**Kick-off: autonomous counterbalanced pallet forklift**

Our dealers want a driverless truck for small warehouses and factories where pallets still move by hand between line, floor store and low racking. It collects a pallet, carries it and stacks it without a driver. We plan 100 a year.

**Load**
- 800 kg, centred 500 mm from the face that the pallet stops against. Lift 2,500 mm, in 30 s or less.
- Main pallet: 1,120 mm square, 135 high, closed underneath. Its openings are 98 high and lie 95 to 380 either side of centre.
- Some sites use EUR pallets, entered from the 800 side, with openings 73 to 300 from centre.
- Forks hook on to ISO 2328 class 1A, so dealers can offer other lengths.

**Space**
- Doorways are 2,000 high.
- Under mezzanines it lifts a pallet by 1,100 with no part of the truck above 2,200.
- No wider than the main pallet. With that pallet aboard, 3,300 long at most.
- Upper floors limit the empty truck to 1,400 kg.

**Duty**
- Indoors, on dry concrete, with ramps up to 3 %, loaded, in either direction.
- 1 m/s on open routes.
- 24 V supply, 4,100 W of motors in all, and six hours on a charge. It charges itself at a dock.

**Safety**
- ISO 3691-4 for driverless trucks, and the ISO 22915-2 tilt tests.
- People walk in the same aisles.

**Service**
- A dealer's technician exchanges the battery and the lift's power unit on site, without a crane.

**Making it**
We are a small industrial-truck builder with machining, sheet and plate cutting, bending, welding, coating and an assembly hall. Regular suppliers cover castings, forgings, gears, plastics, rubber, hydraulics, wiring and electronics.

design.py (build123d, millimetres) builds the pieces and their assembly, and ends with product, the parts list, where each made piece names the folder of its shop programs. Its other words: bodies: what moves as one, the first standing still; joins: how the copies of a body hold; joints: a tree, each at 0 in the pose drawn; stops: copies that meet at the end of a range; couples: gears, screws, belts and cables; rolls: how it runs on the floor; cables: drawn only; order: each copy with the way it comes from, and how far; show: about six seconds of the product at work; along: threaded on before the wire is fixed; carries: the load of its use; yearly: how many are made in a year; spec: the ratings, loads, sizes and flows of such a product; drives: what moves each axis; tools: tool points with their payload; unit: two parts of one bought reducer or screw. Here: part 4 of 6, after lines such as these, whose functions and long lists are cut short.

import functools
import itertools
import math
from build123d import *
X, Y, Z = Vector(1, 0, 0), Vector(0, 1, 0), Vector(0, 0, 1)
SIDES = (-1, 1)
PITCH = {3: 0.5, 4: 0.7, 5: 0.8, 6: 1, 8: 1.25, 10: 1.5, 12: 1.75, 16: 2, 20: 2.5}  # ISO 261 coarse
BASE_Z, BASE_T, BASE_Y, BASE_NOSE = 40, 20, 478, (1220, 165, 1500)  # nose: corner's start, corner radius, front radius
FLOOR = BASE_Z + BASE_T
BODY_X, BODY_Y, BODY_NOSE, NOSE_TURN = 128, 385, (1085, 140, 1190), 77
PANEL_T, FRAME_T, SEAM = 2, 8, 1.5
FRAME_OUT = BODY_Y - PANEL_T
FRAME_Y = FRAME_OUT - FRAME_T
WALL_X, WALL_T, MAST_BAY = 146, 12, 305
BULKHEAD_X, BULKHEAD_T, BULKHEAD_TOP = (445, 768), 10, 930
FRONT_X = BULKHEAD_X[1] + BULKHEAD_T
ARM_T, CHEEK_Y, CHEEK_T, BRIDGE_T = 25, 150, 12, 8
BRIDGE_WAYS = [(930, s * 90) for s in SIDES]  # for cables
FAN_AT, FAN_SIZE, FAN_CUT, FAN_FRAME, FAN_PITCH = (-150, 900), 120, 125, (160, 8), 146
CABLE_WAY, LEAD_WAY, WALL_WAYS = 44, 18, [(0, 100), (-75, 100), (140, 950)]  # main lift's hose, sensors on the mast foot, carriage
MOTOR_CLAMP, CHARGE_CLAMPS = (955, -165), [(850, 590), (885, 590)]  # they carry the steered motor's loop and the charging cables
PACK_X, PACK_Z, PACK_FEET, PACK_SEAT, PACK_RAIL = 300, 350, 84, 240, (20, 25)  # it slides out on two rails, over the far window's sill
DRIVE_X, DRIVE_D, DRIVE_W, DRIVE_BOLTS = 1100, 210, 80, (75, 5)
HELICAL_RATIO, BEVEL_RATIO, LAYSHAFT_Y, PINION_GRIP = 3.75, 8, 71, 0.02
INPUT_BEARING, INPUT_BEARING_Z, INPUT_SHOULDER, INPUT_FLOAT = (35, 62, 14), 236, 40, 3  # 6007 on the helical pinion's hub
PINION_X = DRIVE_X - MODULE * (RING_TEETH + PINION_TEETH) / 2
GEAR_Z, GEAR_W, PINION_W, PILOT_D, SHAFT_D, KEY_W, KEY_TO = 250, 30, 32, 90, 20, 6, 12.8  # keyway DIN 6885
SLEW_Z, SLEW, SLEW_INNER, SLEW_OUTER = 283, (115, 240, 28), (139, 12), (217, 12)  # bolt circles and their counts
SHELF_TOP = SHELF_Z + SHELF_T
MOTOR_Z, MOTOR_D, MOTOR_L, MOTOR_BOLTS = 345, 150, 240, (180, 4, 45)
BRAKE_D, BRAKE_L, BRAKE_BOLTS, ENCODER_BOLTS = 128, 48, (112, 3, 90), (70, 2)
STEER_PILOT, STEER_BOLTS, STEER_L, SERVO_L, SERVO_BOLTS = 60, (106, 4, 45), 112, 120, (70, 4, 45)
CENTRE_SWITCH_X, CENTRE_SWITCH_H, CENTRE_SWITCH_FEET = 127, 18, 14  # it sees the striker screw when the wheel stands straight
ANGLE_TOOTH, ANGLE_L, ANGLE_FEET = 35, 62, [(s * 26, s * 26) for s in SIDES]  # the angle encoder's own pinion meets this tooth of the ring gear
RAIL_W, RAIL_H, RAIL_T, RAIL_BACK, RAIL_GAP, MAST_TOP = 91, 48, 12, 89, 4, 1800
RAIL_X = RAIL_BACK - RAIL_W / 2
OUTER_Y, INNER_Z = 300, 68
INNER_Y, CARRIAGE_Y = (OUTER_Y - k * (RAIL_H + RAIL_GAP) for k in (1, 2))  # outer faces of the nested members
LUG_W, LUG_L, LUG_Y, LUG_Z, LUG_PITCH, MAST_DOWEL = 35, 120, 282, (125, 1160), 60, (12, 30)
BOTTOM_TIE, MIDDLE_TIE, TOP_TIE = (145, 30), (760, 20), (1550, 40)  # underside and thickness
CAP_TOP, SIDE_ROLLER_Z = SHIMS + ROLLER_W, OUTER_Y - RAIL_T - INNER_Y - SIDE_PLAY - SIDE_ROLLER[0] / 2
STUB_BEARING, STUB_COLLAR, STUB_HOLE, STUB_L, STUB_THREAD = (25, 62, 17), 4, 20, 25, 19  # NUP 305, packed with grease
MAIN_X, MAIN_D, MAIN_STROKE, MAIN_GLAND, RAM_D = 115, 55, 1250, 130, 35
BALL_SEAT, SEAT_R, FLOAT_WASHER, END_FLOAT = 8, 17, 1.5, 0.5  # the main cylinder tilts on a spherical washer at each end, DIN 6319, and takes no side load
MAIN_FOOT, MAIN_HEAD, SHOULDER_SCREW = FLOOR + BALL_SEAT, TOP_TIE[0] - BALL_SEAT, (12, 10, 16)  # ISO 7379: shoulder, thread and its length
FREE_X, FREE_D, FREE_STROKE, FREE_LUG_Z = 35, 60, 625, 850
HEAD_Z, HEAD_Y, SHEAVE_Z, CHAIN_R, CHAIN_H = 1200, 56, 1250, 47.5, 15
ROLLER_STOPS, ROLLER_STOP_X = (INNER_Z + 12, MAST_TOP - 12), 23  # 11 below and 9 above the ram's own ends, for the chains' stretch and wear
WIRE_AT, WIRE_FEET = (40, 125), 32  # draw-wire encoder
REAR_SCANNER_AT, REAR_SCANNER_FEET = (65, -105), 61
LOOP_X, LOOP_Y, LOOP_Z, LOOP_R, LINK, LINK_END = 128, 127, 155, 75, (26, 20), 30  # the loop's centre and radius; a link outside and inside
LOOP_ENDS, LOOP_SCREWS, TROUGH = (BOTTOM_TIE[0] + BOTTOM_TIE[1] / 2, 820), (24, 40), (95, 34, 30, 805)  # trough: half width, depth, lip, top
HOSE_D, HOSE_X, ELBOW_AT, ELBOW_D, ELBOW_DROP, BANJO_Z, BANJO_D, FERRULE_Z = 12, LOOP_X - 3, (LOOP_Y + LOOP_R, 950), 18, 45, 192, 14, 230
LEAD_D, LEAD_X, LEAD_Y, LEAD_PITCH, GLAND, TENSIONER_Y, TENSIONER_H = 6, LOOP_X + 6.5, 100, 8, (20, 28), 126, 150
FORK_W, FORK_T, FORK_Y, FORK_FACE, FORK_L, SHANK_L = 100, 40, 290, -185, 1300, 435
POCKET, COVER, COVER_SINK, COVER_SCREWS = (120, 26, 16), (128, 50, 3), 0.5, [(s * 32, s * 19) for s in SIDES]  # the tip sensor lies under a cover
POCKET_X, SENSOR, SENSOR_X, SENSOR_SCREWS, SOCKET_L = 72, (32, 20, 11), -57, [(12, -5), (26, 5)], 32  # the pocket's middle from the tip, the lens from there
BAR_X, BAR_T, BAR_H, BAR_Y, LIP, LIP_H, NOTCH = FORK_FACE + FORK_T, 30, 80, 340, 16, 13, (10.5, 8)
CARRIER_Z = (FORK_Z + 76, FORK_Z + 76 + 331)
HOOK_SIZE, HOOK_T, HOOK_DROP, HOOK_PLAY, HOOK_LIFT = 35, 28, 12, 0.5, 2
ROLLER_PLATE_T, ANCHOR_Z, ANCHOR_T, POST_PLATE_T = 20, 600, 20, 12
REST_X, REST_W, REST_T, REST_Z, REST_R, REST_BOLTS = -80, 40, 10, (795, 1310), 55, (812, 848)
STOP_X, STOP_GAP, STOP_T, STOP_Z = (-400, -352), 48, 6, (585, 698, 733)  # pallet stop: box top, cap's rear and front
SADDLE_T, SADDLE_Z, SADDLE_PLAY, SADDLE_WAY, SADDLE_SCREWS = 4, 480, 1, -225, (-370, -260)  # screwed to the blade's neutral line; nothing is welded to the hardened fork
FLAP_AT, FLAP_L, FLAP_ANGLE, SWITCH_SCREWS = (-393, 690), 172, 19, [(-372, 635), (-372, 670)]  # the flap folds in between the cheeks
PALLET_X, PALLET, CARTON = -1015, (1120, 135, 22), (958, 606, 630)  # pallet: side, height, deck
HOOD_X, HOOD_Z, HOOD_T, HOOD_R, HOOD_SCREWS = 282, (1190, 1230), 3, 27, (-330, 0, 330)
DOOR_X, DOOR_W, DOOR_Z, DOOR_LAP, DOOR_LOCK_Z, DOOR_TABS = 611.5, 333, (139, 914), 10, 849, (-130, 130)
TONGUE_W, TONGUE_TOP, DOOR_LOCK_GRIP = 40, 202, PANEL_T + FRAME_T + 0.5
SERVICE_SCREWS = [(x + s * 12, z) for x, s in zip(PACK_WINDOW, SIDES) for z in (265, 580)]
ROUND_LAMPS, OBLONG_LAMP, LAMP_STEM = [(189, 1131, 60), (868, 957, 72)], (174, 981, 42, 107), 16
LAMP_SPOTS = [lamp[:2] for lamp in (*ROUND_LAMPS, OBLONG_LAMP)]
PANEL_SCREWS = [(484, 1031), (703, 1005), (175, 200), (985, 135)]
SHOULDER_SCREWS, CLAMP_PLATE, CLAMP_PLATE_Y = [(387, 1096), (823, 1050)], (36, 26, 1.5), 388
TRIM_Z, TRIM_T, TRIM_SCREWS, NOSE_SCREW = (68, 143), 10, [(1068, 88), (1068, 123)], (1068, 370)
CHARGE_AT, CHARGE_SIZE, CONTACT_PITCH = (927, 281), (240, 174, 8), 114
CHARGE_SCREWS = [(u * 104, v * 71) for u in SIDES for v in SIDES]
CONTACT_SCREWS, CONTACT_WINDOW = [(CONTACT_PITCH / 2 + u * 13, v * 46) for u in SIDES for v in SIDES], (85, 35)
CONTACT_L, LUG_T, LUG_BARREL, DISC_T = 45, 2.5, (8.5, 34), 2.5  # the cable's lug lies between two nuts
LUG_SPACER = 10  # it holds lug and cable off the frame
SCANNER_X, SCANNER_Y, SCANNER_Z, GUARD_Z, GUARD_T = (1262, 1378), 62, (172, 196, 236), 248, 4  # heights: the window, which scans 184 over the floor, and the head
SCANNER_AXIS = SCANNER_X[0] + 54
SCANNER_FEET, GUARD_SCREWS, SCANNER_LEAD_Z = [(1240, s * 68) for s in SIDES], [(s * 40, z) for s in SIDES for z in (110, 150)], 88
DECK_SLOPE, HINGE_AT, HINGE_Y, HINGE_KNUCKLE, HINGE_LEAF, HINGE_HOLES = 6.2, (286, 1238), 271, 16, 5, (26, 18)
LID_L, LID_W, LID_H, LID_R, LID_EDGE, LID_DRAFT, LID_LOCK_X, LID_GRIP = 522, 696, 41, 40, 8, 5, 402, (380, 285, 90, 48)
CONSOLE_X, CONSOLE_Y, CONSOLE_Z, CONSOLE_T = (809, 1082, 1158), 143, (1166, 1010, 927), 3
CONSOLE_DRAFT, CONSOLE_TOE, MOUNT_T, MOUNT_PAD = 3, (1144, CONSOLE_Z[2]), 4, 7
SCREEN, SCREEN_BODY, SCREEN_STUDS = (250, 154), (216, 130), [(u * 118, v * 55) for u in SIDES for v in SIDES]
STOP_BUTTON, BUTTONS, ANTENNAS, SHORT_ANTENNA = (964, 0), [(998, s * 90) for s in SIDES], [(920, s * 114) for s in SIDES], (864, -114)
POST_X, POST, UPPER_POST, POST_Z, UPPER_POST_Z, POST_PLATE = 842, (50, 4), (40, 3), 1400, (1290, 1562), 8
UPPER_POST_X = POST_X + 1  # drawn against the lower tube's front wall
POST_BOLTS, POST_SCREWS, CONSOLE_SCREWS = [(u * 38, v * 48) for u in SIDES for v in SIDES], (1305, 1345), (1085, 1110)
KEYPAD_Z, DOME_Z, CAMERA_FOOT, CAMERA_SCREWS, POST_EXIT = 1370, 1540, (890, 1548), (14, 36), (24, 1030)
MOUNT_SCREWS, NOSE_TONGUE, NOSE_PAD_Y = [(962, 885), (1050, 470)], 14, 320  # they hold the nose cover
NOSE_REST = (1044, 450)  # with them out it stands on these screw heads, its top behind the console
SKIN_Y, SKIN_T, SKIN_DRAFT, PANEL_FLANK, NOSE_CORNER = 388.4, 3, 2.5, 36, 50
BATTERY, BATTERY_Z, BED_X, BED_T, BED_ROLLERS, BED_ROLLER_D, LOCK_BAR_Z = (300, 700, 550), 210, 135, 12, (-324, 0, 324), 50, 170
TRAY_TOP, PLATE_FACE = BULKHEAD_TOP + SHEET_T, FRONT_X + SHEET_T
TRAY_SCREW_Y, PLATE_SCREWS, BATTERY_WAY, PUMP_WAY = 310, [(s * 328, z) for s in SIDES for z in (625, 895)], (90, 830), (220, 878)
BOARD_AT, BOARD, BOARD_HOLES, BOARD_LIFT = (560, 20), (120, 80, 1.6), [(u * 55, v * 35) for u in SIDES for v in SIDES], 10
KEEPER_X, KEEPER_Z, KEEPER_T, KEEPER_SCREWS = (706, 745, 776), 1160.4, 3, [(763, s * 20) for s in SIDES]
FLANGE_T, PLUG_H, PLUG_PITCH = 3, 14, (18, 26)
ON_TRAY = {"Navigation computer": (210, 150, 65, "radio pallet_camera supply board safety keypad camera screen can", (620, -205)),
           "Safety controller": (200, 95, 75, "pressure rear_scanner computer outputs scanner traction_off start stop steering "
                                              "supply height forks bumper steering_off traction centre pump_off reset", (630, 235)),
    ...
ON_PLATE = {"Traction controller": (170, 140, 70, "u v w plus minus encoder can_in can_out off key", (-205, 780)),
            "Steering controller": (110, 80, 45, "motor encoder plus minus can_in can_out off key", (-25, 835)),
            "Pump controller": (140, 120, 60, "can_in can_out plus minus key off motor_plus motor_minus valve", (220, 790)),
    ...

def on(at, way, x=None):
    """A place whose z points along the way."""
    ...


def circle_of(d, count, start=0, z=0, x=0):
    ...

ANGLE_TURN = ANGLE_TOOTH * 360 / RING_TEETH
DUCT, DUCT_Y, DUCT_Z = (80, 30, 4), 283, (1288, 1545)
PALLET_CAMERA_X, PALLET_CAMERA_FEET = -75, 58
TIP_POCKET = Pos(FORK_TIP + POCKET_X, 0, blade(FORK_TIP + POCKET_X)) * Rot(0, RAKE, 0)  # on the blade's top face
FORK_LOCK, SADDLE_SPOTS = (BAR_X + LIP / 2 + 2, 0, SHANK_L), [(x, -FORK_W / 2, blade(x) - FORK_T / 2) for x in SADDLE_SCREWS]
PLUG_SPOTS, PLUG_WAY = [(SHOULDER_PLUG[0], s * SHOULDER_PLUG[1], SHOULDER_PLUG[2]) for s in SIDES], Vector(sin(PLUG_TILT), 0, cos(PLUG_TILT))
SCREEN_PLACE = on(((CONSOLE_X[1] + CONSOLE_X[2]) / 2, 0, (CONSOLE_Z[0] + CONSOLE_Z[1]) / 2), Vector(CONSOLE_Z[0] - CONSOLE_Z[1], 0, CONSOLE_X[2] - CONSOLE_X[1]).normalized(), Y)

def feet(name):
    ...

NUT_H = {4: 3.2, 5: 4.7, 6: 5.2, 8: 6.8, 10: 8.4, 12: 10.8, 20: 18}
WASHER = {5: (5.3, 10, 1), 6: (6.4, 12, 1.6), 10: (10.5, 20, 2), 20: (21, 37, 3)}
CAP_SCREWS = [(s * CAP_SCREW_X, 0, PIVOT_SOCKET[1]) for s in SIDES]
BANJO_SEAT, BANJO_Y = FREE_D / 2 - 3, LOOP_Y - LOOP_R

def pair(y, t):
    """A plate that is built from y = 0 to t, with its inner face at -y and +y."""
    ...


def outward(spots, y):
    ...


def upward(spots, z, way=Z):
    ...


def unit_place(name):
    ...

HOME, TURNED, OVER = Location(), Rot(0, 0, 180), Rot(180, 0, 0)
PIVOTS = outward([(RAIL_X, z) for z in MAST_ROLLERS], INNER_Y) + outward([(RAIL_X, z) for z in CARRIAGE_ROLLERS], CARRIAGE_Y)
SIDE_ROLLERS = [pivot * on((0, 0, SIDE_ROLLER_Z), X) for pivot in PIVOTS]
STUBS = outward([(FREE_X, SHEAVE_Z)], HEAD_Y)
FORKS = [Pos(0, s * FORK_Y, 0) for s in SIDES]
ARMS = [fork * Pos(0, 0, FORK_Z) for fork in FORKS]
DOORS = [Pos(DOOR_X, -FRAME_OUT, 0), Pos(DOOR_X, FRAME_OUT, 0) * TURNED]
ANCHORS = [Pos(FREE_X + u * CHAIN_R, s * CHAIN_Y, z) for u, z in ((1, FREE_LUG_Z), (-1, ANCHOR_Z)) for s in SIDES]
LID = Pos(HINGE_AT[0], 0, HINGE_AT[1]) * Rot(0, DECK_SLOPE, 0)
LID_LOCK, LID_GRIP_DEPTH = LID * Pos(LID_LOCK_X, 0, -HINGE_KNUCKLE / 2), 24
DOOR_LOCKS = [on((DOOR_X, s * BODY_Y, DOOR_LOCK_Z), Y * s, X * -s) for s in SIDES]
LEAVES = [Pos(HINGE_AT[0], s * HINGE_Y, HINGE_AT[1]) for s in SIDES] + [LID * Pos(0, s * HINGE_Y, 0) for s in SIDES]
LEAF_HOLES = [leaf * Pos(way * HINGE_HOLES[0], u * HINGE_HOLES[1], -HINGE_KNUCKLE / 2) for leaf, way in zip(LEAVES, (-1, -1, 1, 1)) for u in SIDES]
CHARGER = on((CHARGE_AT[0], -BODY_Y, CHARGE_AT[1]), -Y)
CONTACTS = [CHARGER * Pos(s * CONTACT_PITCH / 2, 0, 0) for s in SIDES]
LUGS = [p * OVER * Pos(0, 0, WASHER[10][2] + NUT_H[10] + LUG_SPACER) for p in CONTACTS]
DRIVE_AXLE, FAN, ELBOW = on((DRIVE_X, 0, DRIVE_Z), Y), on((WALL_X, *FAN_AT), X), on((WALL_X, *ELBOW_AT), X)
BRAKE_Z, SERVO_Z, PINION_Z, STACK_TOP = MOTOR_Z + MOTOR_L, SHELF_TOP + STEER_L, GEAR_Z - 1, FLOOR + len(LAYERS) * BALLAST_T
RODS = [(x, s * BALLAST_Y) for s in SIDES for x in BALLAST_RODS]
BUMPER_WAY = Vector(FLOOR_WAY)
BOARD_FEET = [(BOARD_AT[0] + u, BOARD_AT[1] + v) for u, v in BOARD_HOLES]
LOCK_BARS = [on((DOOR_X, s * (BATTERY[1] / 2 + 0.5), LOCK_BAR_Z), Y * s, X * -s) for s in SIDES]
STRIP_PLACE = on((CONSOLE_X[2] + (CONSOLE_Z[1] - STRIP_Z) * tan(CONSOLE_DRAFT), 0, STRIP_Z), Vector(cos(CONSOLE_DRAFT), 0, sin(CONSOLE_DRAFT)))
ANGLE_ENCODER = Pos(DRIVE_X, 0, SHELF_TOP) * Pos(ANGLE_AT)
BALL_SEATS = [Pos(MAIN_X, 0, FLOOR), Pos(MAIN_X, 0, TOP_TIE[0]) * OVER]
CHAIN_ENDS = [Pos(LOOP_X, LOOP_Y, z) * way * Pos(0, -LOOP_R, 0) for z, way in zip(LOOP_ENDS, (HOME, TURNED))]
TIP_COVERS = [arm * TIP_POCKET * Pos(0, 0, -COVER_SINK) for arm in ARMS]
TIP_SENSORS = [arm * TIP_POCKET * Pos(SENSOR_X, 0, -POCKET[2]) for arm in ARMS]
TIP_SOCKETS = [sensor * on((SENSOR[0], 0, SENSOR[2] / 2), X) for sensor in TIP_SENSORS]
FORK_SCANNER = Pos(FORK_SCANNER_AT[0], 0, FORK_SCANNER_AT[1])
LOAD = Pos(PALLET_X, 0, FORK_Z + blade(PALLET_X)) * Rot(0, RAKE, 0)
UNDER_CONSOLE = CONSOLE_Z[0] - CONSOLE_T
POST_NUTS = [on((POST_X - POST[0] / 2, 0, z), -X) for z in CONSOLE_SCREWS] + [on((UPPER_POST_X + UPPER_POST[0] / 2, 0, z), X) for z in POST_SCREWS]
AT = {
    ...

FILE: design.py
    "Centre switch": [Pos(DRIVE_X + CENTRE_SWITCH_X, 0, SHELF_TOP)],
    "Centre switch screw": upward([(DRIVE_X + CENTRE_SWITCH_X, s * CENTRE_SWITCH_FEET) for s in SIDES], SHELF_TOP + CENTRE_SWITCH_H),
    "Traction gearbox": [Pos(DRIVE_X, 0, 0)],
    "Traction gearbox input": [Pos(DRIVE_X, 0, 0)],
    "Input bearing inner ring": [Pos(DRIVE_X, 0, INPUT_BEARING_Z)],
    "Input bearing outer ring": [Pos(DRIVE_X, 0, INPUT_BEARING_Z)],
    "Input circlip": [Pos(DRIVE_X, 0, 0)],
    "Traction gearbox layshaft": [Pos(DRIVE_X, LAYSHAFT_Y, 0)],
    "Traction gearbox output": [DRIVE_AXLE],
    "Drive wheel centre": [DRIVE_AXLE],
    "Drive tyre": [DRIVE_AXLE],
    "Drive wheel screw": [DRIVE_AXLE * p for p in upward(circle_of(*DRIVE_BOLTS), -4, -Z)],
    "Traction motor stator": [Pos(DRIVE_X, 0, MOTOR_Z)],
    "Traction motor rotor": [Pos(DRIVE_X, 0, MOTOR_Z)],
    "Traction motor screw": upward(circle_of(*MOTOR_BOLTS, x=DRIVE_X), MOTOR_Z + 12),
    "Brake body": [Pos(DRIVE_X, 0, BRAKE_Z)],
    "Brake disc": [Pos(DRIVE_X, 0, BRAKE_Z)],
    "Brake screw": upward(circle_of(*BRAKE_BOLTS, x=DRIVE_X), BRAKE_Z + BRAKE_L),
    "Traction encoder": [Pos(DRIVE_X, 0, BRAKE_Z + BRAKE_L)],
    "Encoder screw": upward(circle_of(*ENCODER_BOLTS, x=DRIVE_X), BRAKE_Z + BRAKE_L + FLANGE_T),
    "Steering gearbox": [Pos(PINION_X, 0, SHELF_TOP)],
    "Steering gearbox output": [Pos(PINION_X, 0, PINION_Z)],
    "Steering gearbox input": [Pos(PINION_X, 0, SHELF_TOP)],
    "Steering gearbox screw": upward(circle_of(*STEER_BOLTS, x=PINION_X), SHELF_TOP + 10),
    "Steering pinion": [Pos(PINION_X, 0, PINION_Z)],
    "Pinion washer": [Pos(PINION_X, 0, PINION_Z)],
    "Pinion screw": [on((PINION_X, 0, PINION_Z - 3), -Z)],
    "Steering motor stator": [Pos(PINION_X, 0, SERVO_Z)],
    "Steering motor rotor": [Pos(PINION_X, 0, SERVO_Z)],
    "Steering encoder": [Pos(PINION_X, 0, SERVO_Z + SERVO_L)],
    "Steering motor screw": upward(circle_of(*SERVO_BOLTS, x=PINION_X), SERVO_Z + 8),
    "Angle encoder": [ANGLE_ENCODER],
    "Angle encoder pinion": [ANGLE_ENCODER * Pos(0, 0, GEAR_Z - SHELF_TOP) * Rot(0, 0, ANGLE_TURN)],
    "Angle encoder screw": [ANGLE_ENCODER * Pos(*p, FLANGE_T) for p in ANGLE_FEET],
    # mast
    "Outer rail": [Pos(RAIL_X, -OUTER_Y, FLOOR), Pos(RAIL_X, OUTER_Y, FLOOR) * TURNED],
    "Mast foot": [Pos(0, 0, BASE_Z)],
    "Mast lug": [Pos(0, s * LUG_Y, z) for s in SIDES for z in LUG_Z],
    "Mast dowel": [on((WALL_X + WALL_T, s * LUG_Y, LUG_Z[1]), -X) for s in SIDES],
    "Outer tie": [HOME],
    "Cable duct": [Pos(RAIL_BACK + DUCT[0] / 2, DUCT_Y, 0)],
    "Mast bolt": [on((WALL_X + WALL_T, s * LUG_Y, z + u * LUG_PITCH / 2), X) for s in SIDES for z in LUG_Z for u in SIDES],
    "Inner rail": [Pos(RAIL_X, -INNER_Y, INNER_Z), Pos(RAIL_X, INNER_Y, INNER_Z) * TURNED],
    "Bottom tie": [Pos(0, 0, BOTTOM_TIE[0])],
    "Middle tie": [Pos(0, 0, MIDDLE_TIE[0])],
    "Top tie": [Pos(0, 0, TOP_TIE[0])],
    "Roller stub": STUBS,
    "Mast roller pivot": PIVOTS,
    "Mast roller": PIVOTS,
    "Roller cap": PIVOTS,
    "Roller shims": PIVOTS,
    "Cap shims": PIVOTS,
    "Roller cap screw": [pivot * Pos(x, y, CAP_TOP) for pivot in PIVOTS for x, y, _ in CAP_SCREWS],
    "Side roller": SIDE_ROLLERS,
    "Stub circlip": STUBS,
    "Carriage stop screw": [on((RAIL_X - s * ROLLER_STOP_X, s * (INNER_Y - RAIL_T), z), Y * -s) for z in ROLLER_STOPS for s in SIDES],
    "Main cylinder barrel": [Pos(MAIN_X, 0, 0)],
    "Main cylinder rod": [Pos(MAIN_X, 0, 0)],
    "Conical seat": BALL_SEATS,
    "Spherical washer": BALL_SEATS,
    "Float washer": [on((MAIN_X, 0, BASE_Z - END_FLOAT), -Z), Pos(MAIN_X, 0, sum(TOP_TIE))],
    "Main cylinder foot bolt": [on((MAIN_X, 0, MAIN_FOOT), -Z)],
    "Main rod bolt": [Pos(MAIN_X, 0, MAIN_HEAD)],
    "Free lift cylinder barrel": [Pos(FREE_X, 0, 0)],
    "Free lift cylinder rod": [Pos(FREE_X, 0, 0)],
    "Free lift foot bolt": [on((FREE_X, 0, BOTTOM_TIE[0]), -Z)],
    "Banjo hose end": [Pos(FREE_X, 0, 0)],
    "Banjo bolt": [on((FREE_X, BANJO_Y + 8, BANJO_Z), Y)],
    "Hose elbow": [ELBOW],
    "Elbow nut": [ELBOW * Pos(0, 0, WALL_T)],
    "Energy chain end": CHAIN_ENDS,
    "Chain end screw": [end * on((-LINK[0] / 2, y, 0), X) for end in CHAIN_ENDS for y in LOOP_SCREWS],
    "Lead gland": [Pos(FREE_X + CHAIN_R, LEAD_Y, sum(MIDDLE_TIE))],
    "Cable pulley": STUBS[1:],
    "Pulley screw": [STUBS[1] * Pos(0, 0, STUB_L)],
    "Lead tensioner": [Pos(FREE_X - CHAIN_R, TENSIONER_Y, ANCHOR_Z + ANCHOR_T)],
    "Crosshead": [Pos(FREE_X, 0, HEAD_Z)],
    "Sheave bearing inner ring": STUBS,
    "Sheave bearing outer ring": STUBS,
    "Chain sheave": STUBS,
    "Chain anchor": ANCHORS,
    "Anchor nut": [anchor * OVER for anchor in ANCHORS],
    "Anchor lock nut": [anchor * Pos(0, 0, ANCHOR_T) for anchor in ANCHORS],
    "Height encoder": [Pos(*WIRE_AT, FLOOR)],
    "Height encoder screw": upward([(WIRE_AT[0], WIRE_AT[1] + s * WIRE_FEET) for s in SIDES], FLOOR + 4),
    "Rear scanner": [Pos(*REAR_SCANNER_AT, FLOOR)],
    "Rear scanner screw": upward([(REAR_SCANNER_AT[0], REAR_SCANNER_AT[1] + s * REAR_SCANNER_FEET) for s in SIDES], FLOOR + 4),
    "Hydraulic pack": [Pos(PACK_X, 0, PACK_SEAT)],
    "Pack screw": upward([(PACK_X + s * PACK_FEET, 0) for s in SIDES], PACK_SEAT + 6),
    # carriage and forks
    "Fork bar": [Pos(BAR_X, 0, CARRIER_Z[0]) * OVER, Pos(BAR_X, 0, CARRIER_Z[1])],
    "Roller plate": pair(CARRIAGE_Y - ROLLER_PLATE_T, ROLLER_PLATE_T),
    "Anchor bar": [Pos(0, 0, ANCHOR_Z)],

    "Carriage post": pair(BAR_Y - REST_T - POST_PLATE_T, POST_PLATE_T),
    "Backrest hoop": [Pos(REST_X, 0, 0)],
    "Backrest panel": [Pos(REST_X, 0, 0)],
    "Backrest screw": outward([(REST_X, z) for z in REST_BOLTS], BAR_Y),
    "Fork arm": ARMS,
    "Fork lock screw": [arm * Pos(FORK_LOCK) for arm in ARMS],
    "Stop saddle": FORKS,
    "Heel strap": [fork * Pos(0, SADDLE_PLAY / 2, 0) * p for fork in FORKS for p in pair((FORK_W + SADDLE_PLAY) / 2 + SADDLE_T, SADDLE_T)],
    "Saddle screw": [arm * on((x, y - SADDLE_T, z), -Y) for arm in ARMS for x, y, z in SADDLE_SPOTS],
    "Stop cheek": [fork * p for fork in FORKS for p in pair(STOP_GAP / 2, STOP_T)],
    "Stop cover": FORKS,
    "Pallet switch": FORKS,
    "Pallet flap": [fork * Pos(FLAP_AT[0], 0, FLAP_AT[1]) * Rot(0, FLAP_ANGLE, 0) for fork in FORKS],
    "Switch screw": [fork * on((x, STOP_GAP / 2 + STOP_T, z), Y) for fork in FORKS for x, z in SWITCH_SCREWS],
    "Fork tip sensor": TIP_SENSORS,
    "Tip sensor screw": [sensor * Pos(*p, SENSOR[2] - 3.5) for sensor in TIP_SENSORS for p in SENSOR_SCREWS],
    "Tip socket": TIP_SOCKETS,
    "Tip cover": TIP_COVERS,
    "Tip cover screw": [cover * Pos(*p) for cover in TIP_COVERS for p in COVER_SCREWS],
    "Fork scanner shelf": [HOME],
    "Fork scanner": [FORK_SCANNER],
    "Fork scanner screw": [FORK_SCANNER * Pos(0, s * REAR_SCANNER_FEET, 4) for s in SIDES],
    "Lead potting": ARMS,
    "Pallet camera": [Pos(PALLET_CAMERA_X, 0, ANCHOR_Z + ANCHOR_T)],
    "Pallet camera screw": upward([(PALLET_CAMERA_X, s * PALLET_CAMERA_FEET) for s in SIDES], ANCHOR_Z + ANCHOR_T + 4),
    "Fork sensor box": [unit_place("Fork sensor box")],
    "Sensor box screw": [unit_place("Fork sensor box") * Pos(u, v, FLANGE_T) for u, v in feet("Fork sensor box")],
    # battery and electrics
    "Bed roller": [on((DOOR_X, y, BATTERY_Z - BED_ROLLER_D / 2), X) for y in BED_ROLLERS],
    "Battery": [Pos(DOOR_X, 0, BATTERY_Z)],
    "Battery lock bar": LOCK_BARS,
    "Lock bar screw": [bar * Pos(s * BED_X, 0, 6) for bar in LOCK_BARS for s in SIDES],
    "Electronics tray": [Pos(0, 0, BULKHEAD_TOP)],
    "Tray screw": upward([(x + BULKHEAD_T / 2, s * TRAY_SCREW_Y) for x in BULKHEAD_X for s in SIDES], TRAY_TOP),
    "Controller plate": [on((FRONT_X, 0, 0), X)],
    "Controller plate screw": [on((PLATE_FACE, *p), X) for p in PLATE_SCREWS],
    "Navigation computer": [unit_place("Navigation computer")],
    "Safety controller": [unit_place("Safety controller")],
    "Safety output module": [unit_place("Safety output module")],
    "Radio": [unit_place("Radio")],
    "DC converter": [unit_place("DC converter")],
    "Sounder": [unit_place("Sounder")],
    "Main switch": [unit_place("Main switch")],
    "Traction controller": [unit_place("Traction controller")],
    "Steering controller": [unit_place("Steering controller")],
    "Pump controller": [unit_place("Pump controller")],
    "Main contactor": [unit_place("Main contactor")],
    "Main fuse": [unit_place("Main fuse")],
    "Branch fuses": [unit_place("Branch fuses")],
    "Charge contactor": [unit_place("Charge contactor")],
    "Plus busbar": [unit_place("Plus busbar")],
    "Minus busbar": [unit_place("Minus busbar")],
    "Key fuses": [unit_place("Key fuses")],
    "Precharge relay": [unit_place("Precharge relay")],
    "Tray unit screw": [unit_place(name) * Pos(u, v, FLANGE_T) for name in ON_TRAY for u, v in feet(name)],
    "Plate unit screw": [unit_place(name) * Pos(u, v, FLANGE_T) for name in ON_PLATE for u, v in feet(name)],
    "Output board": [Pos(*BOARD_AT, TRAY_TOP + BOARD_LIFT)],
    "Board standoff": upward(BOARD_FEET, TRAY_TOP),
    "Board screw": upward(BOARD_FEET, TRAY_TOP + BOARD_LIFT + BOARD[2]),
    "Fan": [FAN],
    "Fan screw": [FAN * Pos(u * FAN_PITCH / 2, v * FAN_PITCH / 2, -FAN_FRAME[1]) * OVER for u in SIDES for v in SIDES],
    "Charging plate": [CHARGER],
    "Charging contact": [p * Pos(0, 0, CHARGE_SIZE[2]) for p in CONTACTS],
    "Contact washer": [p * OVER for p in CONTACTS],
    "Contact nut": [lug * Pos(0, 0, z) for z in (-NUT_H[10] - LUG_SPACER, LUG_T + DISC_T) for lug in LUGS],
    "Cable lug": LUGS,
    "Lug spacer": LUGS,
    "Lug sleeve": LUGS,
    "Terminal cap": [lug * Pos(0, 0, LUG_T) for lug in LUGS],
    "Lug spring washer": [lug * Pos(0, 0, LUG_T) for lug in LUGS],
    "Charging plate screw": [CHARGER * Pos(u, v, CHARGE_SIZE[2]) for u, v in CHARGE_SCREWS],
    "Contact screw": [CHARGER * Pos(u, v, CHARGE_SIZE[2]) for u, v in CONTACT_SCREWS],
    # covers
    "Near side panel": [Pos(0, -BODY_Y, 0)],
    "Far side panel": [Pos(0, FRAME_OUT, 0)],
    "Panel screw": outward([*PANEL_SCREWS, NOSE_SCREW], BODY_Y),
    "Service cover": [Pos(0, BODY_Y, 0)],
    "Service cover screw": [on((x, BODY_Y + PANEL_T, z), Y) for x, z in SERVICE_SCREWS],
    "Rear hood": [HOME],
    "Hood screw": upward([(WALL_X + WALL_T / 2, y) for y in HOOD_SCREWS], HOOD_Z[1]),
    "Lower nose": [HOME],
    "Corner trim": [Pos(0, 0, sum(TRIM_Z) / 2), Pos(0, 0, sum(TRIM_Z) / 2) * OVER],
    "Trim screw": outward(TRIM_SCREWS, BODY_Y + TRIM_T),
    "Battery door": DOORS,
    "Door tab": [door * Pos(x, 0, 0) for door in DOORS for x in DOOR_TABS],
    "Door catch": DOORS,
    "Door lock barrel": DOOR_LOCKS,
    "Door lock cam": [p * Rot(0, 0, 90) for p in DOOR_LOCKS],
    "Door lock knob": DOOR_LOCKS,
    "Door lock nut": [p * Pos(0, 0, -PANEL_T) * OVER for p in DOOR_LOCKS],
    "Nose cover": [HOME],
    "Near upper nose mount": [HOME],
    "Near lower nose mount": [HOME],
    "Far upper nose mount": [HOME],
    "Far lower nose mount": [HOME],
    "Nose insert": outward(MOUNT_SCREWS, FRAME_Y),
    "Nose screw": outward(MOUNT_SCREWS, FRAME_OUT),
    "Nose rest screw": [p * OVER for p in outward([NOSE_REST], FRAME_Y - WASHER[6][2])],
    "Nose rest washer": [p * OVER for p in outward([NOSE_REST], FRAME_Y)],
    "Clamp plate": [Pos(p.position) * Rot(0, DECK_SLOPE, 0) * Rot(*p.orientation) for p in outward(SHOULDER_SCREWS, CLAMP_PLATE_Y)],
    "Shoulder cover": [HOME],
    "Shoulder washer": outward(SHOULDER_SCREWS, FRAME_OUT),
    "Shoulder screw": outward(SHOULDER_SCREWS, CLAMP_PLATE_Y + CLAMP_PLATE[2]),
    "Blanking plug": [on(p, PLUG_WAY, Y) for p in PLUG_SPOTS],
    "Top lid": [LID],
    "Lid pull": [LID * on((LID_GRIP[0], s * LID_GRIP[1], -HINGE_KNUCKLE / 2), Z, X * s) for s in SIDES],
    "Hinge fixed leaf": LEAVES[:2],
    "Hinge moving leaf": LEAVES[2:],
    "Hood hinge screw": [p * Pos(0, 0, HINGE_LEAF) for p in LEAF_HOLES[:4]],
    "Hood clinch nut": [p * Pos(0, 0, -HOOD_T) * OVER for p in LEAF_HOLES[:4]],
    "Hinge screw": [p * Pos(0, 0, HINGE_LEAF) for p in LEAF_HOLES[4:]],
    "Hinge backing plate": [leaf * Pos(HINGE_HOLES[0], 0, -HINGE_KNUCKLE / 2 - SKIN_T - PANEL_T) for leaf in LEAVES[2:]],
    "Hinge nut": [p * Pos(0, 0, -SKIN_T - PANEL_T) * OVER for p in LEAF_HOLES[4:]],
    "Lid lock barrel": [LID_LOCK],
    "Lid lock cam": [LID_LOCK],
    "Lid lock nut": [LID_LOCK * Pos(0, 0, -SKIN_T) * OVER],
    "Lid keeper": [HOME],
    "Keeper screw": upward(KEEPER_SCREWS, TRAY_TOP + KEEPER_T),
    "Rear side lamp": outward(LAMP_SPOTS[:1], BODY_Y),
    "Front side lamp": outward(LAMP_SPOTS[1:2], BODY_Y),
    "Oblong side lamp": outward(LAMP_SPOTS[2:], BODY_Y),
    "Lamp nut": [p * OVER for p in outward(LAMP_SPOTS, FRAME_Y)],
    "Safety scanner": [HOME],
    "Scanner window": [Pos(SCANNER_AXIS, 0, 0)],
    "Scanner screw": upward(SCANNER_FEET, FLOOR + GUARD_T),
    "Scanner guard": [HOME],
    "Guard screw": [on((SCANNER_X[0] - GUARD_T, *p), -X) for p in GUARD_SCREWS],
    # console and post
    "Console": [HOME],
    "Console mount": [HOME],
    "Console washer": [p * Pos(0, 0, MOUNT_PAD) for p in POST_NUTS[:2]],
    "Console screw": [p * Pos(0, 0, MOUNT_PAD + WASHER[5][2]) for p in POST_NUTS[:2]],
    "Touchscreen": [SCREEN_PLACE],
    "Screen nut": [SCREEN_PLACE * Pos(u, v, -CONSOLE_T) * OVER for u, v in SCREEN_STUDS],
    "Status strip": [STRIP_PLACE],
    "Emergency stop button": upward([STOP_BUTTON], CONSOLE_Z[0]),
    "Emergency stop head": upward([STOP_BUTTON], CONSOLE_Z[0]),
    "Emergency stop nut": upward([STOP_BUTTON], UNDER_CONSOLE, -Z),
    "Push button": upward(BUTTONS, CONSOLE_Z[0]),
    "Push button nut": upward(BUTTONS, UNDER_CONSOLE, -Z),
    "Antenna": upward(ANTENNAS, CONSOLE_Z[0]),
    "Short antenna": upward([SHORT_ANTENNA], CONSOLE_Z[0]),
    "Antenna nut": upward([*ANTENNAS, SHORT_ANTENNA], UNDER_CONSOLE, -Z),
    "Post flange": [Pos(POST_X, 0, BULKHEAD_TOP)],
    "Lower post": [Pos(POST_X, 0, 0)],
    "Post bolt": upward([(POST_X + u, v) for u, v in POST_BOLTS], BULKHEAD_TOP + POST_PLATE),
    "Upper post": [Pos(UPPER_POST_X, 0, 0)],
    "Post rivet nut": POST_NUTS,
    "Post screw": [p * Pos(0, 0, POST[1]) for p in POST_NUTS[2:]],
    "Post cap": [Pos(UPPER_POST_X, 0, UPPER_POST_Z[1])],
    "Camera bracket": [HOME],
    "Navigation camera": [Pos(CAMERA_FOOT[0], 0, CAMERA_FOOT[1])],
    "Swivel foot screw": [on((CAMERA_FOOT[0], POST_PLATE / 2 + 4, CAMERA_FOOT[1] - drop), Y) for drop in CAMERA_SCREWS],
    "Beacon base": [Pos(UPPER_POST_X, 0, UPPER_POST_Z[1] + POST_PLATE)],
    "Beacon lens": [Pos(UPPER_POST_X, 0, UPPER_POST_Z[1] + POST_PLATE)],
    "Dome antenna": [on((UPPER_POST_X, -UPPER_POST[0] / 2, DOME_Z), -Y)],
    "Keypad housing": [on((POST_X, -POST[0] / 2, KEYPAD_Z), -Y)],
    "Keypad face": [on((POST_X, -POST[0] / 2, KEYPAD_Z), -Y)],
    # cable bushes and clamps
    "Mast wall grommet": [on((WALL_X + WALL_T, *p), X) for p in WALL_WAYS],
    "Bridge grommet": upward(BRIDGE_WAYS, BULKHEAD_TOP),
    "Controller plate grommet": [on((PLATE_FACE, *p), X) for p in (BATTERY_WAY, PUMP_WAY)],
    "Bulkhead grommet": [on((x, *PUMP_WAY), -X) for x in BULKHEAD_X],
    "Floor grommet": [Pos(BUMPER_WAY + Z * BASE_Z)],
    "Post foot grommet": [on((POST_X - POST[0] / 2, 0, POST_EXIT[1]), -X)],
    "Fork grommet": [fork * Pos(SADDLE_WAY, 0, STOP_Z[0]) for fork in FORKS],
    "Post grommet": [on((UPPER_POST_X, UPPER_POST[0] / 2, DOME_Z - 20), Y)],
    "Large cable clamp": [on((*MOTOR_CLAMP, BULKHEAD_TOP - BRIDGE_T), -Z, X + Y)],
    "Small cable clamp": [on((x, -FRAME_Y, z), Y, Z) for x, z in CHARGE_CLAMPS],
    # the load
    "Pallet": [LOAD],
    "Carton": [LOAD * Pos(0, 0, PALLET[2])],
}


# ================================================================ pieces
def made(material, finish, **words):
    return {"material": material, "finish": finish, **words}


def standard(name, finish="zinc steel", lock="thread lock"):
    """The truck shakes, so screws and nuts are locked; beside plastics by a nylon patch."""
    return {"bought": f"{name} with {lock}" if lock and not name.startswith("ISO7089") else name, "finish": finish}


def bought(name, finish, grams, threads=(), **words):
    return {"bought": name, "finish": finish, "grams": grams, **({"threads": threads} if threads else {}), **words}


def tapped(d, spots, way, depth, pitch=None):
    return [{"male": False, "d": d, "pitch": pitch or PITCH[d], "from": list(p), "to": list(Vector(p) + way * depth)} for p in spots]


def stud(d, z0, z1, pitch=None):
    return [{"male": True, "d": d, "pitch": pitch or PITCH[d], "from": [0, 0, z0], "to": [0, 0, z1]}]


S355, S235, DC01 = "structural steel S355", "mild steel S235", "steel DC01"
ALLOY, SHEET_ALLOY, TUBE_ALLOY = "aluminium 6061-T6", "aluminium 5052-H32", "aluminium 6063-T6"
BLUE, PALE, WHITE, GREY, DARK = "#082a66 paint", "#c6cbce paint", "#e9ecee paint", "#4a535a paint", "#2b343a paint"
WHITE_PLASTIC, LENS, PATCH = "#eef1f3 plastic", "#cfd4d8 plastic", "nylon patch"
B6207, NUP305 = "ball bearing 6207-2RS, 35 x 72 x 17", "cylindrical roller bearing NUP 305, 25 x 62 x 17"
B6007 = "ball bearing 6007-2RS C3, 35 x 62 x 14"
ROLLER = "shim-adjusted combined mast roller bearing 66.5 x 34 with side roller and weld-in pivot 30, static 65 kN and 22 kN sideways"
TYRE = "press-on tyre 180 x 85, bore 120, polyurethane cast on a steel band, 1300 kg"
PACK = ("hydraulic power pack 24 V 2.2 kW, 6 l/min, 150 bar, 6 l tank, with seated holding valve and proportional lowering valve in series, "
        "and two-channel pressure transducer")
SLEWING = "crossed roller slewing bearing 115 x 240 x 28, sealed, through holes in both rings, static 135 kN"
GEARBOX = "helical-bevel wheel gearbox 30:1, 320 N m, with taper roller bearings, lip seal, oil bath and a seat for its input bearing"
DRIVE_WHEEL = "polyurethane drive wheel 210 x 80, 1370 kg"
TRACTION = "AC traction motor 24 V 1500 W, 3000 rpm, 4.8 N m, keyed shaft"
BRAKE = "spring-applied brake 16 N m, 24 V, bore 20, 128 x 48, with encoder seat"
PLANETARY = "planetary gearbox 60:1, size 80, 110 N m, keyed shaft 20"
SERVO = "servo motor 24 V 400 W, 3000 rpm, 1.27 N m, with multi-turn absolute encoder"
ANGLE = "two-channel absolute safety encoder 24 V for slewing rings, PL d, multi-turn, with pinned pinion 17 teeth, module 3"
MAIN = "single-acting hydraulic plunger cylinder 35 x 1250, nitrided rod, 150 bar, with hose-burst valve"
FREE = "single-acting hydraulic cylinder 50/35 x 625, 150 bar, with chain lugs and hose-burst valve"
SWITCH = "pallet-present limit switch 24 V with spring-return paddle"
DOOR_LOCK, LID_LOCK_UNIT = "flush quarter-turn cam lock 19 x 10.5, bezel 68, cam 66", "flush quarter-turn cam lock 19 x 24, round bezel 68, cam 35"
HINGE = "torque hinge 60 x 70, 2.5 N m, for M5"
SCANNER = "safety laser scanner 24 V 7 W, 5 m field, with navigation data"
SMALL_SCANNER = "compact safety laser scanner 24 V 4 W, 3 m field"
FORK = "forged sensor fork arm 100 x 40 x 1300, ISO 2330, 1000 kg at 500, heel 89 degrees, hooks ISO 2328 class 1A, with lead groove and tip pocket"
FORK_THREADS = (tapped(10, [FORK_LOCK], -Z, HOOK_T) + tapped(6, SADDLE_SPOTS, Y, 14)
                + tapped(4, [(TIP_POCKET * Pos(*p, -COVER[2] - COVER_SINK)).position for p in COVER_SCREWS], -Plane(TIP_POCKET).z_dir, 9.5)
                + tapped(3, [(TIP_POCKET * Pos(SENSOR_X + u, v, -POCKET[2])).position for u, v in SENSOR_SCREWS], -Plane(TIP_POCKET).z_dir, 7))
SHOULDER_THREAD = stud(SHOULDER_SCREW[1], 0, -SHOULDER_SCREW[2])
STOP = "emergency stop button 22 mm, 50 mm head, twist release, 2 NC"
BEACON, KEYPAD = "LED beacon 24 V 3 W, red", "four-key call pad 24 V"

PIECES = {
    "Base plate": made(S355, PALE, threads=tapped(20, [(*p, FLOOR) for p in RODS], -Z, BASE_T)),
    "Floor sheet": made(DC01, PALE),
    "Mast wall": made(S355, BLUE),
    "Wall cover": made(DC01, BLUE),
    "Chain trough": made(DC01, BLUE),
    "Pack rail": made(S235, PALE),
    "Side frame": made(S355, PALE),
    "Bulkhead": made(S355, PALE),
    "Wheel arm": made(S355, DARK),
    "Drive cheek": made(S355, PALE),
    "Drive shelf": made(S355, PALE),
    "Bridge": made(S355, PALE),
    "Bed rail": made(S355, PALE),
    "Battery guide": made(S235, PALE),
    "Stub axle": made(S355, "steel"),
    "Fender end": made(S355, WHITE),
    "Fender": made(S235, GREY),
    "Fender cheek": made(S235, GREY),
    "Ballast plate": made(S235, GREY),
    "Upper ballast plate": made(S235, GREY),
    "Top ballast plate": made(S235, GREY),
    "Cap ballast plate": made(S235, GREY),
    "Keel ballast plate": made(S235, PALE),
    "Ballast rod": standard("ROD M20x745"),
    "Ballast washer": standard("ISO7089 M20"),
    "Ballast nut": standard("ISO4032 M20"),
    "Anti-tip pad": made("acetal (POM)", "black plastic"),
    "Pad washer": standard("ISO7089 M10"),
    "Pad screw": standard("ISO4762 M10x30"),
    "Bumper edge": bought("pressure-sensitive safety edge on an aluminium rail, two channels, formed to length", "black rubber", 3200),
    "Bumper screw": standard("ISO7380 M6x16"),
    "Wheel hub": made("steel C45", "blackened steel"),
    "Load tyre": bought(TYRE, "black rubber", 1250, material="polyurethane rubber"),
    "Tyre band": bought(TYRE, "blackened steel", 1300, material="steel"),
    "Bearing spacer": made(S235, "steel"),
    "Hub cap": made(ALLOY, GREY),
    "Cap set screw": standard("ISO4026 M8x8", GREY),
    "Wheel bearing inner ring": bought(B6207, "steel", 110),
    "Wheel bearing outer ring": bought(B6207, "steel", 180),
    "Hub circlip": bought("bore circlip DIN 472 72 x 2.5", "blackened steel", 20, material="spring steel"),
    "Axle circlip": bought("DIN 471 retaining ring for a 35 shaft", "blackened steel", 4),
    "Slewing bearing outer ring": bought(SLEWING, "ground steel", 3970),
    "Slewing bearing inner ring": bought(SLEWING, "ground steel", 2830),
    "Slewing screw": standard("ISO4762 M8x35"),
    "Ring gear": made("steel C45", "blackened steel"),
    "Motor adapter": made(ALLOY, "aluminium"),
    "Drive dowel": standard("ISO2338 6x16", "steel", None),
    "Drive bolt": standard("ISO4762 M8x100"),
    "Steering striker screw": standard("ISO4762 M8x12"),
    "Steering stop screw": standard("ISO4762 M12x16"),
    "Centre switch": bought("inductive safety sensor 24 V, two channels, range 8", "#e0b91c plastic", 45),
    "Centre switch screw": standard("ISO4762 M4x25"),
    "Traction gearbox": bought(GEARBOX, GREY, 13000, tapped(8, circle_of(*SLEW_INNER, z=GEAR_Z), -Z, 17)),
    "Traction gearbox input": bought(GEARBOX, "steel", 300),
    "Input bearing inner ring": bought(B6007, "steel", 60),
    "Input bearing outer ring": bought(B6007, "steel", 95),
    "Input circlip": bought("DIN 471 retaining ring for a 35 shaft", "blackened steel", 4),
    "Traction gearbox layshaft": bought(GEARBOX, "steel", 1200),
    "Traction gearbox output": bought(GEARBOX, "steel", 3300, tapped(10, circle_of(*DRIVE_BOLTS, z=10), Z, 22)),
    "Drive wheel centre": bought(DRIVE_WHEEL, "cast iron", 4200),
    "Drive tyre": bought(DRIVE_WHEEL, "black rubber", 1000),
    "Drive wheel screw": standard("ISO4762 M10x30"),
    "Traction motor stator": bought(TRACTION, "aluminium", 13000, tapped(6, circle_of(*BRAKE_BOLTS, z=MOTOR_L), -Z, 16)),
    "Traction motor rotor": bought(TRACTION, "steel", 6000),
    "Traction motor screw": standard("ISO4762 M8x25"),
    "Brake body": bought(BRAKE, "blackened steel", 3100, tapped(4, circle_of(*ENCODER_BOLTS, z=BRAKE_L), -Z, 10)),
    "Brake disc": bought(BRAKE, "steel", 300),
    "Brake screw": standard("ISO4762 M6x60"),
    "Traction encoder": bought("two-channel safety encoder, 1024 lines, 24 V, hollow shaft 10", "black plastic", 250),
    "Encoder screw": standard("ISO4762 M4x8"),
    "Steering gearbox": bought(PLANETARY, "blackened steel", 2900, tapped(5, circle_of(*SERVO_BOLTS, z=STEER_L), -Z, 12)),
    "Steering gearbox output": bought(PLANETARY, "steel", 500, tapped(6, [(0, 0, 0.5)], Z, 17.5)),
    "Steering gearbox input": bought(PLANETARY, "steel", 130),
    "Steering gearbox screw": standard("ISO4762 M6x25"),
    "Steering pinion": made("alloy steel 42CrMo4", "blackened steel"),
    "Pinion washer": bought("shaft end washer 6.6 x 28 x 3", "zinc steel", 14),
    "Pinion screw": standard("ISO4762 M6x16"),
    "Steering motor stator": bought(SERVO, "black paint", 1100),
    "Steering motor rotor": bought(SERVO, "steel", 450),
    "Steering encoder": bought(SERVO, "#b02a20 plastic", 120),
    "Steering motor screw": standard("ISO4762 M5x16"),
    "Angle encoder": bought(ANGLE, "aluminium", 550),
    "Angle encoder pinion": bought(ANGLE, "steel", 280),
    "Angle encoder screw": standard("ISO4762 M4x16"),
    "Outer rail": made(S355, DARK),
    "Mast foot": made(S355, DARK),
    "Mast lug": made(S355, DARK),
    "Mast dowel": standard("ISO2338 12x30", "steel", None),
    "Outer tie": made(S235, DARK),
    "Cable duct": made(S235, DARK),
    "Mast bolt": standard("ISO4017 M16x40"),
    "Inner rail": made(S355, DARK),
    "Bottom tie": made(S355, DARK),
    "Middle tie": made(S355, DARK, threads=tapped(GLAND[0], [(FREE_X + CHAIN_R, LEAD_Y, 0)], Z, MIDDLE_TIE[1], 1.5)),
    "Top tie": made(S355, DARK),
    "Roller stub": made(S355, "steel"),
    "Mast roller pivot": bought(ROLLER, "steel", 260, tapped(4, CAP_SCREWS, -Z, 11), material=S355),
    "Mast roller": bought(ROLLER, "steel", 530),
    "Roller cap": bought(ROLLER, "steel", 120),
    "Roller shims": bought("pack of shim rings DIN 988 42 x 52, from 0.2, 0.5 and 1", "steel", 23),
    "Cap shims": bought("pack of shim washers 33.5 for the combined bearing's cap, from 0.2, 0.5 and 1", "steel", 27),
    "Roller cap screw": standard("ISO10642 M4x35", "blackened steel"),
    "Side roller": bought(ROLLER, "steel", 30),
    "Stub circlip": bought("DIN 471 retaining ring for a 25 shaft", "blackened steel", 2),
    "Carriage stop screw": standard("ISO4762 M10x10"),
    "Main cylinder barrel": bought(MAIN, "black paint", 13300, tapped(SHOULDER_SCREW[1], [(0, 0, MAIN_FOOT)], Z, 20)),
    "Main cylinder rod": bought(MAIN, "blackened steel", 11000, tapped(SHOULDER_SCREW[1], [(0, 0, MAIN_HEAD)], -Z, 20)),
    "Conical seat": bought("conical seat washer DIN 6319 D 14.2, hardened", "blackened steel", 10),
    "Spherical washer": bought("spherical washer DIN 6319 C 13, hardened", "blackened steel", 8),
    "Float washer": bought("washer 13 x 24 x 1.5", "zinc steel", 4),
    "Main cylinder foot bolt": bought("shoulder screw 12 x 30, M10, ISO 7379, with thread lock", "blackened steel", 49, SHOULDER_THREAD),
    "Main rod bolt": bought("shoulder screw 12 x 50, M10, ISO 7379, with thread lock", "blackened steel", 67, SHOULDER_THREAD),
    "Free lift cylinder barrel": bought(FREE, "black paint", 8000, tapped(12, [(0, 0, sum(BOTTOM_TIE))], Z, 22) + tapped(BANJO_D, [(0, BANJO_SEAT, BANJO_Z)], -Y, 14, 1.5)),
    "Free lift cylinder rod": bought(FREE, "chrome", 6200, stud(16, HEAD_Z, HEAD_Z + 20)),
    "Free lift foot bolt": standard("ISO4017 M12x45"),
    "Banjo hose end": bought("banjo hose end 14, DN6, 180 degree swan neck, with sealing rings, 250 bar", "zinc steel", 190),
    "Banjo bolt": bought("banjo bolt M14 x 1.5, DIN 7643", "zinc steel", 45, stud(BANJO_D, -18, BANJO_SEAT - BANJO_Y - 20, 1.5)),
    "Hose elbow": bought("bulkhead elbow 12L, ISO 8434-1, 250 bar", "zinc steel", 130, stud(ELBOW_D, 0, WALL_T + 22, 1.5)),
    "Elbow nut": bought("serrated bulkhead nut M18 x 1.5", "zinc steel", 7, tapped(ELBOW_D, [(0, 0, 0)], Z, 4, 1.5)),
    "Energy chain end": bought("end bracket with strain relief for an energy chain 20 x 20, radius 75", "black plastic", 20, material="PA6-GF30"),
    "Chain end screw": standard("ISO4762 M5x12", lock=PATCH),
    "Lead gland": bought("brass cable gland M20 x 1.5 with an insert for two leads of 6", "nickel", 45, stud(GLAND[0], 0, -8, 1.5)),
    "Cable pulley": made("acetal (POM)", "black plastic"),
    "Pulley screw": bought("shoulder screw 12 x 30, M10, ISO 7379, with thread lock", "blackened steel", 49, SHOULDER_THREAD),
    "Lead tensioner": bought("mast cable tensioner with a clamp for two leads of 6, 40 N, travel 30, stud M8 with thread lock", "zinc steel", 190, stud(8, 0, -14)),
    "Crosshead": made(S355, DARK),
    "Sheave bearing inner ring": bought(NUP305, "steel", 85),
    "Sheave bearing outer ring": bought(NUP305, "blackened steel", 165),
    "Chain sheave": made("alloy steel 42CrMo4", "blackened steel"),
    "Chain anchor": bought("anchor bolt M12 for leaf chain LH1023, with pin", "blackened steel", 110, stud(12, 42, -20)),
    "Anchor nut": standard("ISO4032 M12"),
    "Anchor lock nut": standard("ISO4032 M12"),
    "Height encoder": bought("two-channel draw-wire safety encoder 3 m, absolute, 24 V", "black plastic", 600),
    "Height encoder screw": standard("ISO4762 M6x16"),
    "Rear scanner": bought(SMALL_SCANNER, "black plastic", 670),
    "Rear scanner screw": standard("ISO4762 M6x16"),
    "Hydraulic pack": bought(PACK, "aluminium", 22500),
    "Pack screw": standard("ISO4762 M10x30"),
    "Fork bar": made(S355, DARK),
    "Roller plate": made(S355, DARK),
    "Anchor bar": made(S355, DARK),
    "Carriage post": made(S355, DARK),
    "Backrest hoop": made(SHEET_ALLOY, BLUE),
    "Backrest panel": made(SHEET_ALLOY, BLUE),
    "Backrest screw": standard("ISO7380 M10x20", BLUE),
    "Fork arm": bought(FORK, DARK, 52300, FORK_THREADS, material="alloy steel 42CrMo4"),
    "Fork lock screw": standard("ISO4762 M10x35", "blackened steel"),
    "Stop saddle": made(S235, DARK),
    "Heel strap": made(S235, DARK),
    "Saddle screw": standard("ISO7380 M6x16", "blackened steel"),
    "Stop cheek": made(S355, DARK),
    "Stop cover": made(S235, DARK),
    "Pallet switch": bought(SWITCH, "black plastic", 220, tapped(5, [(x, STOP_GAP / 2, z) for x, z in SWITCH_SCREWS], -Y, 12)),
    "Pallet flap": bought(SWITCH, "black plastic", 90),
    "Switch screw": standard("ISO7380 M5x16", "blackened steel"),
    "Fork tip sensor": bought("miniature photoelectric sensor 32 x 20 x 11, 24 V, 300 mm, with M8 plug", "#b02a20 plastic", 15,
                              [t | {"male": True} for t in tapped(8, [(SENSOR[0], 0, SENSOR[2] / 2)], X, 8, 1)]),
    "Tip sensor screw": standard("ISO4762 M3x12", lock=PATCH),
    "Tip socket": bought("M8 cable socket, three poles, IEC 61076-2-104", "black plastic", 8, tapped(8, [(0, 0, 0)], Z, 9, 1)),
    "Tip cover": made(S235, DARK),
    "Tip cover screw": standard("ISO10642 M4x10", "blackened steel"),
    "Fork scanner shelf": made(S235, DARK),
    "Fork scanner": bought(SMALL_SCANNER, "black plastic", 670),
    "Fork scanner screw": standard("ISO4762 M6x12"),
    "Lead potting": bought("polyurethane potting resin", "black plastic", 150, material="resin"),
    "Pallet camera": bought("3D pallet camera 24 V 8 W with four switch inputs", "black plastic", 650),
    "Pallet camera screw": standard("ISO4762 M6x16"),
    "Fork sensor box": bought("sensor distribution box 24 V, four M8 sockets and one M12", "black plastic", 150),
    "Sensor box screw": standard("ISO4762 M4x16"),
    "Bed roller": bought("conveyor roller 50 x 257, spindle 12", "zinc steel", 900),
    "Battery": bought("LiFePO4 traction battery 24 V 210 Ah in a steel case, with protection (BMS), thermistor and plug", "black paint", 130000),
    "Battery lock bar": made(S235, GREY),
    "Lock bar screw": standard("ISO4762 M6x16"),
    "Electronics tray": made(SHEET_ALLOY, "aluminium"),
    "Tray screw": standard("ISO7380 M5x12"),
    "Controller plate": made(SHEET_ALLOY, "aluminium"),
    "Controller plate screw": standard("ISO4762 M6x16"),
    "Navigation computer": bought("fanless navigation computer 24 V 45 W, CAN, Ethernet and digital outputs", "aluminium", 2400),
    "Safety controller": bought("safety controller 24 V 6 W, PL d, with input, analogue and encoder modules", "#e0b91c plastic", 900),
    "Safety output module": bought("safety output module 24 V 3 W, PL e, five two-pole outputs of 2 A with read-back and 50 V quenching", "#e0b91c plastic", 250),
    "Radio": bought("industrial WLAN and 5G client 24 V 6 W with outside antennas", "black paint", 350),
    "DC converter": bought("isolated DC converter 24 V to 24 V 200 W, fused outputs", "aluminium", 500),
    "Sounder": bought("warning sounder 24 V 3 W", "black plastic", 90),
    "Main switch": bought("lockable rotary main switch 24 V 20 A", "#e0b91c plastic", 150),
    "Traction controller": bought("AC traction controller 24 V 200 A with safe torque off", "black plastic", 1900),
    "Steering controller": bought("servo drive 24 V 50 A with safe torque off", "black plastic", 550),
    "Pump controller": bought("pump motor controller 24 V 200 A with enable input and current-regulated valve driver", "black plastic", 1300),
    "Main contactor": bought("main contactor 24 V 250 A with mirror contact", "black plastic", 650),
    "Main fuse": bought("fuse 250 A 32 V in a holder", "#b02a20 plastic", 130),
    "Branch fuses": bought("fuse box 32 V with fuses 80 A, 40 A and 15 A", "#b02a20 plastic", 160),
    "Charge contactor": bought("contactor 24 V 100 A, coil 7 W", "black plastic", 350),
    "Plus busbar": bought("covered busbar 400 A, five studs M8", "#b02a20 plastic", 220),
    "Minus busbar": bought("covered busbar 400 A, six studs M8", "black plastic", 320),
    "Key fuses": bought("fuse box 32 V with four fuses 5 A", "#b02a20 plastic", 90),
    "Precharge relay": bought("precharge relay 24 V 10 A with resistor 10 ohm 50 W", "aluminium", 160),
    "Tray unit screw": standard("ISO4762 M4x8"),
    "Plate unit screw": standard("ISO4762 M4x8"),
    "Output board": made("FR4", "green plastic"),
    "Board standoff": bought("hexagon standoff M3 x 10, male-female", "brass", 2, stud(3, 0, -6) + tapped(3, [(0, 0, BOARD_LIFT)], -Z, 7)),
    "Board screw": standard("ISO4762 M3x6"),
    "Fan": bought("filter fan 24 V 7 W, 110 m3/h, cut-out 125, with louvres, mat and finger guard", "black plastic", 550),
    "Fan screw": standard("ISO4762 M4x16"),
    "Charging plate": made("acetal (POM)", "#dfe2e4 plastic"),
    "Charging contact": made("brass C360", "nickel"),
    "Contact washer": standard("ISO7089 M10"),
    "Contact nut": standard("ISO4032 M10", "brass", None),
    "Cable lug": bought("tinned copper cable lug 16 mm2, hole 10.5", "tin", 12, material="copper"),
    "Lug spacer": bought("tinned copper spacer 10.5 x 20 x 10", "tin", 20, material="copper"),
    "Lug sleeve": bought("insulating sleeve 8.5 x 34", "black rubber", 2, material="rubber EPDM"),
    "Terminal cap": bought("insulating cap for an M10 nut and washer", "black rubber", 4, material="rubber EPDM"),
    "Lug spring washer": bought("conical spring washer DIN 6796 10.5 x 23 x 2.5, drawn flat", "zinc steel", 6, material="spring steel"),
    "Charging plate screw": standard("ISO10642 M6x20"),
    "Contact screw": standard("ISO10642 M4x16"),
    "Near side panel": made(SHEET_ALLOY, BLUE),
    "Far side panel": made(SHEET_ALLOY, BLUE),
    "Panel screw": standard("ISO7380 M6x12", BLUE),
    "Service cover": made(SHEET_ALLOY, BLUE),
    "Service cover screw": standard("ISO7380 M6x12", BLUE),
    "Rear hood": made(SHEET_ALLOY, BLUE),
    "Hood screw": standard("ISO7380 M6x12", BLUE),
    "Lower nose": made(DC01, BLUE),
    "Corner trim": made(S235, WHITE),
    "Trim screw": standard("ISO10642 M6x20", WHITE),
    "Battery door": made(SHEET_ALLOY, PALE),
    "Door tab": made(SHEET_ALLOY, PALE),
    "Door catch": made(SHEET_ALLOY, PALE),
    "Door lock barrel": bought(DOOR_LOCK, PALE, 70, stud(19, 0, -DOOR_LOCK_GRIP, 1)),
    "Door lock cam": bought(DOOR_LOCK, "blackened steel", 45),
    "Door lock knob": bought(DOOR_LOCK, "black plastic", 4),
    "Door lock nut": bought(DOOR_LOCK, "zinc steel", 5, tapped(19, [(0, 0, 0)], Z, 4, 1)),
    "Nose cover": made("ABS", WHITE_PLASTIC),
    "Near upper nose mount": made("PA12", WHITE_PLASTIC),
    "Near lower nose mount": made("PA12", WHITE_PLASTIC),
    "Far upper nose mount": made("PA12", WHITE_PLASTIC),
    "Far lower nose mount": made("PA12", WHITE_PLASTIC),
    "Nose insert": standard("INSERT M6x12", "brass", None),

    "Nose screw": standard("ISO7380 M6x20", BLUE, PATCH),
    "Nose rest screw": standard("ISO4762 M6x8"),
    "Nose rest washer": standard("ISO7089 M6"),
    "Clamp plate": made(DC01, WHITE),
    "Shoulder cover": made("ABS", WHITE_PLASTIC),
    "Shoulder washer": bought("self-adhesive EPDM washer 6.4 x 16 x 1.5", "black rubber", 0.3, material="rubber EPDM"),
    "Shoulder screw": standard("ISO7380 M6x16", "blackened steel", PATCH),
    "Blanking plug": bought("push-in blanking plug 18", "#c6cbce rubber", 3, material="rubber EPDM"),
    "Top lid": made("ABS", WHITE_PLASTIC),
    "Lid pull": bought("flush pull for a cut-out 90 x 48", WHITE_PLASTIC, 22, material="ABS"),
    "Hinge fixed leaf": bought(HINGE, WHITE, 70),
    "Hinge moving leaf": bought(HINGE, WHITE, 60),
    "Hood hinge screw": standard("ISO7380 M5x12", WHITE),
    "Hood clinch nut": standard("CLINCH M5", lock=None),
    "Hinge screw": standard("ISO7380 M5x16", WHITE, PATCH),
    "Hinge backing plate": made(DC01, PALE),
    "Hinge nut": standard("ISO4032 M5", lock=None),
    "Lid lock barrel": bought(LID_LOCK_UNIT, WHITE, 85, stud(19, 0, -LID_GRIP_DEPTH, 1)),
    "Lid lock cam": bought(LID_LOCK_UNIT, "blackened steel", 45),
    "Lid lock nut": bought(LID_LOCK_UNIT, "zinc steel", 5, tapped(19, [(0, 0, 0)], Z, 4, 1)),
    "Lid keeper": made(S235, PALE),
    "Keeper screw": standard("ISO4762 M4x8"),
    "Rear side lamp": bought("LED side lamp 60, 24 V 1 W", LENS, 45, stud(LAMP_STEM, 0, -18, 1)),
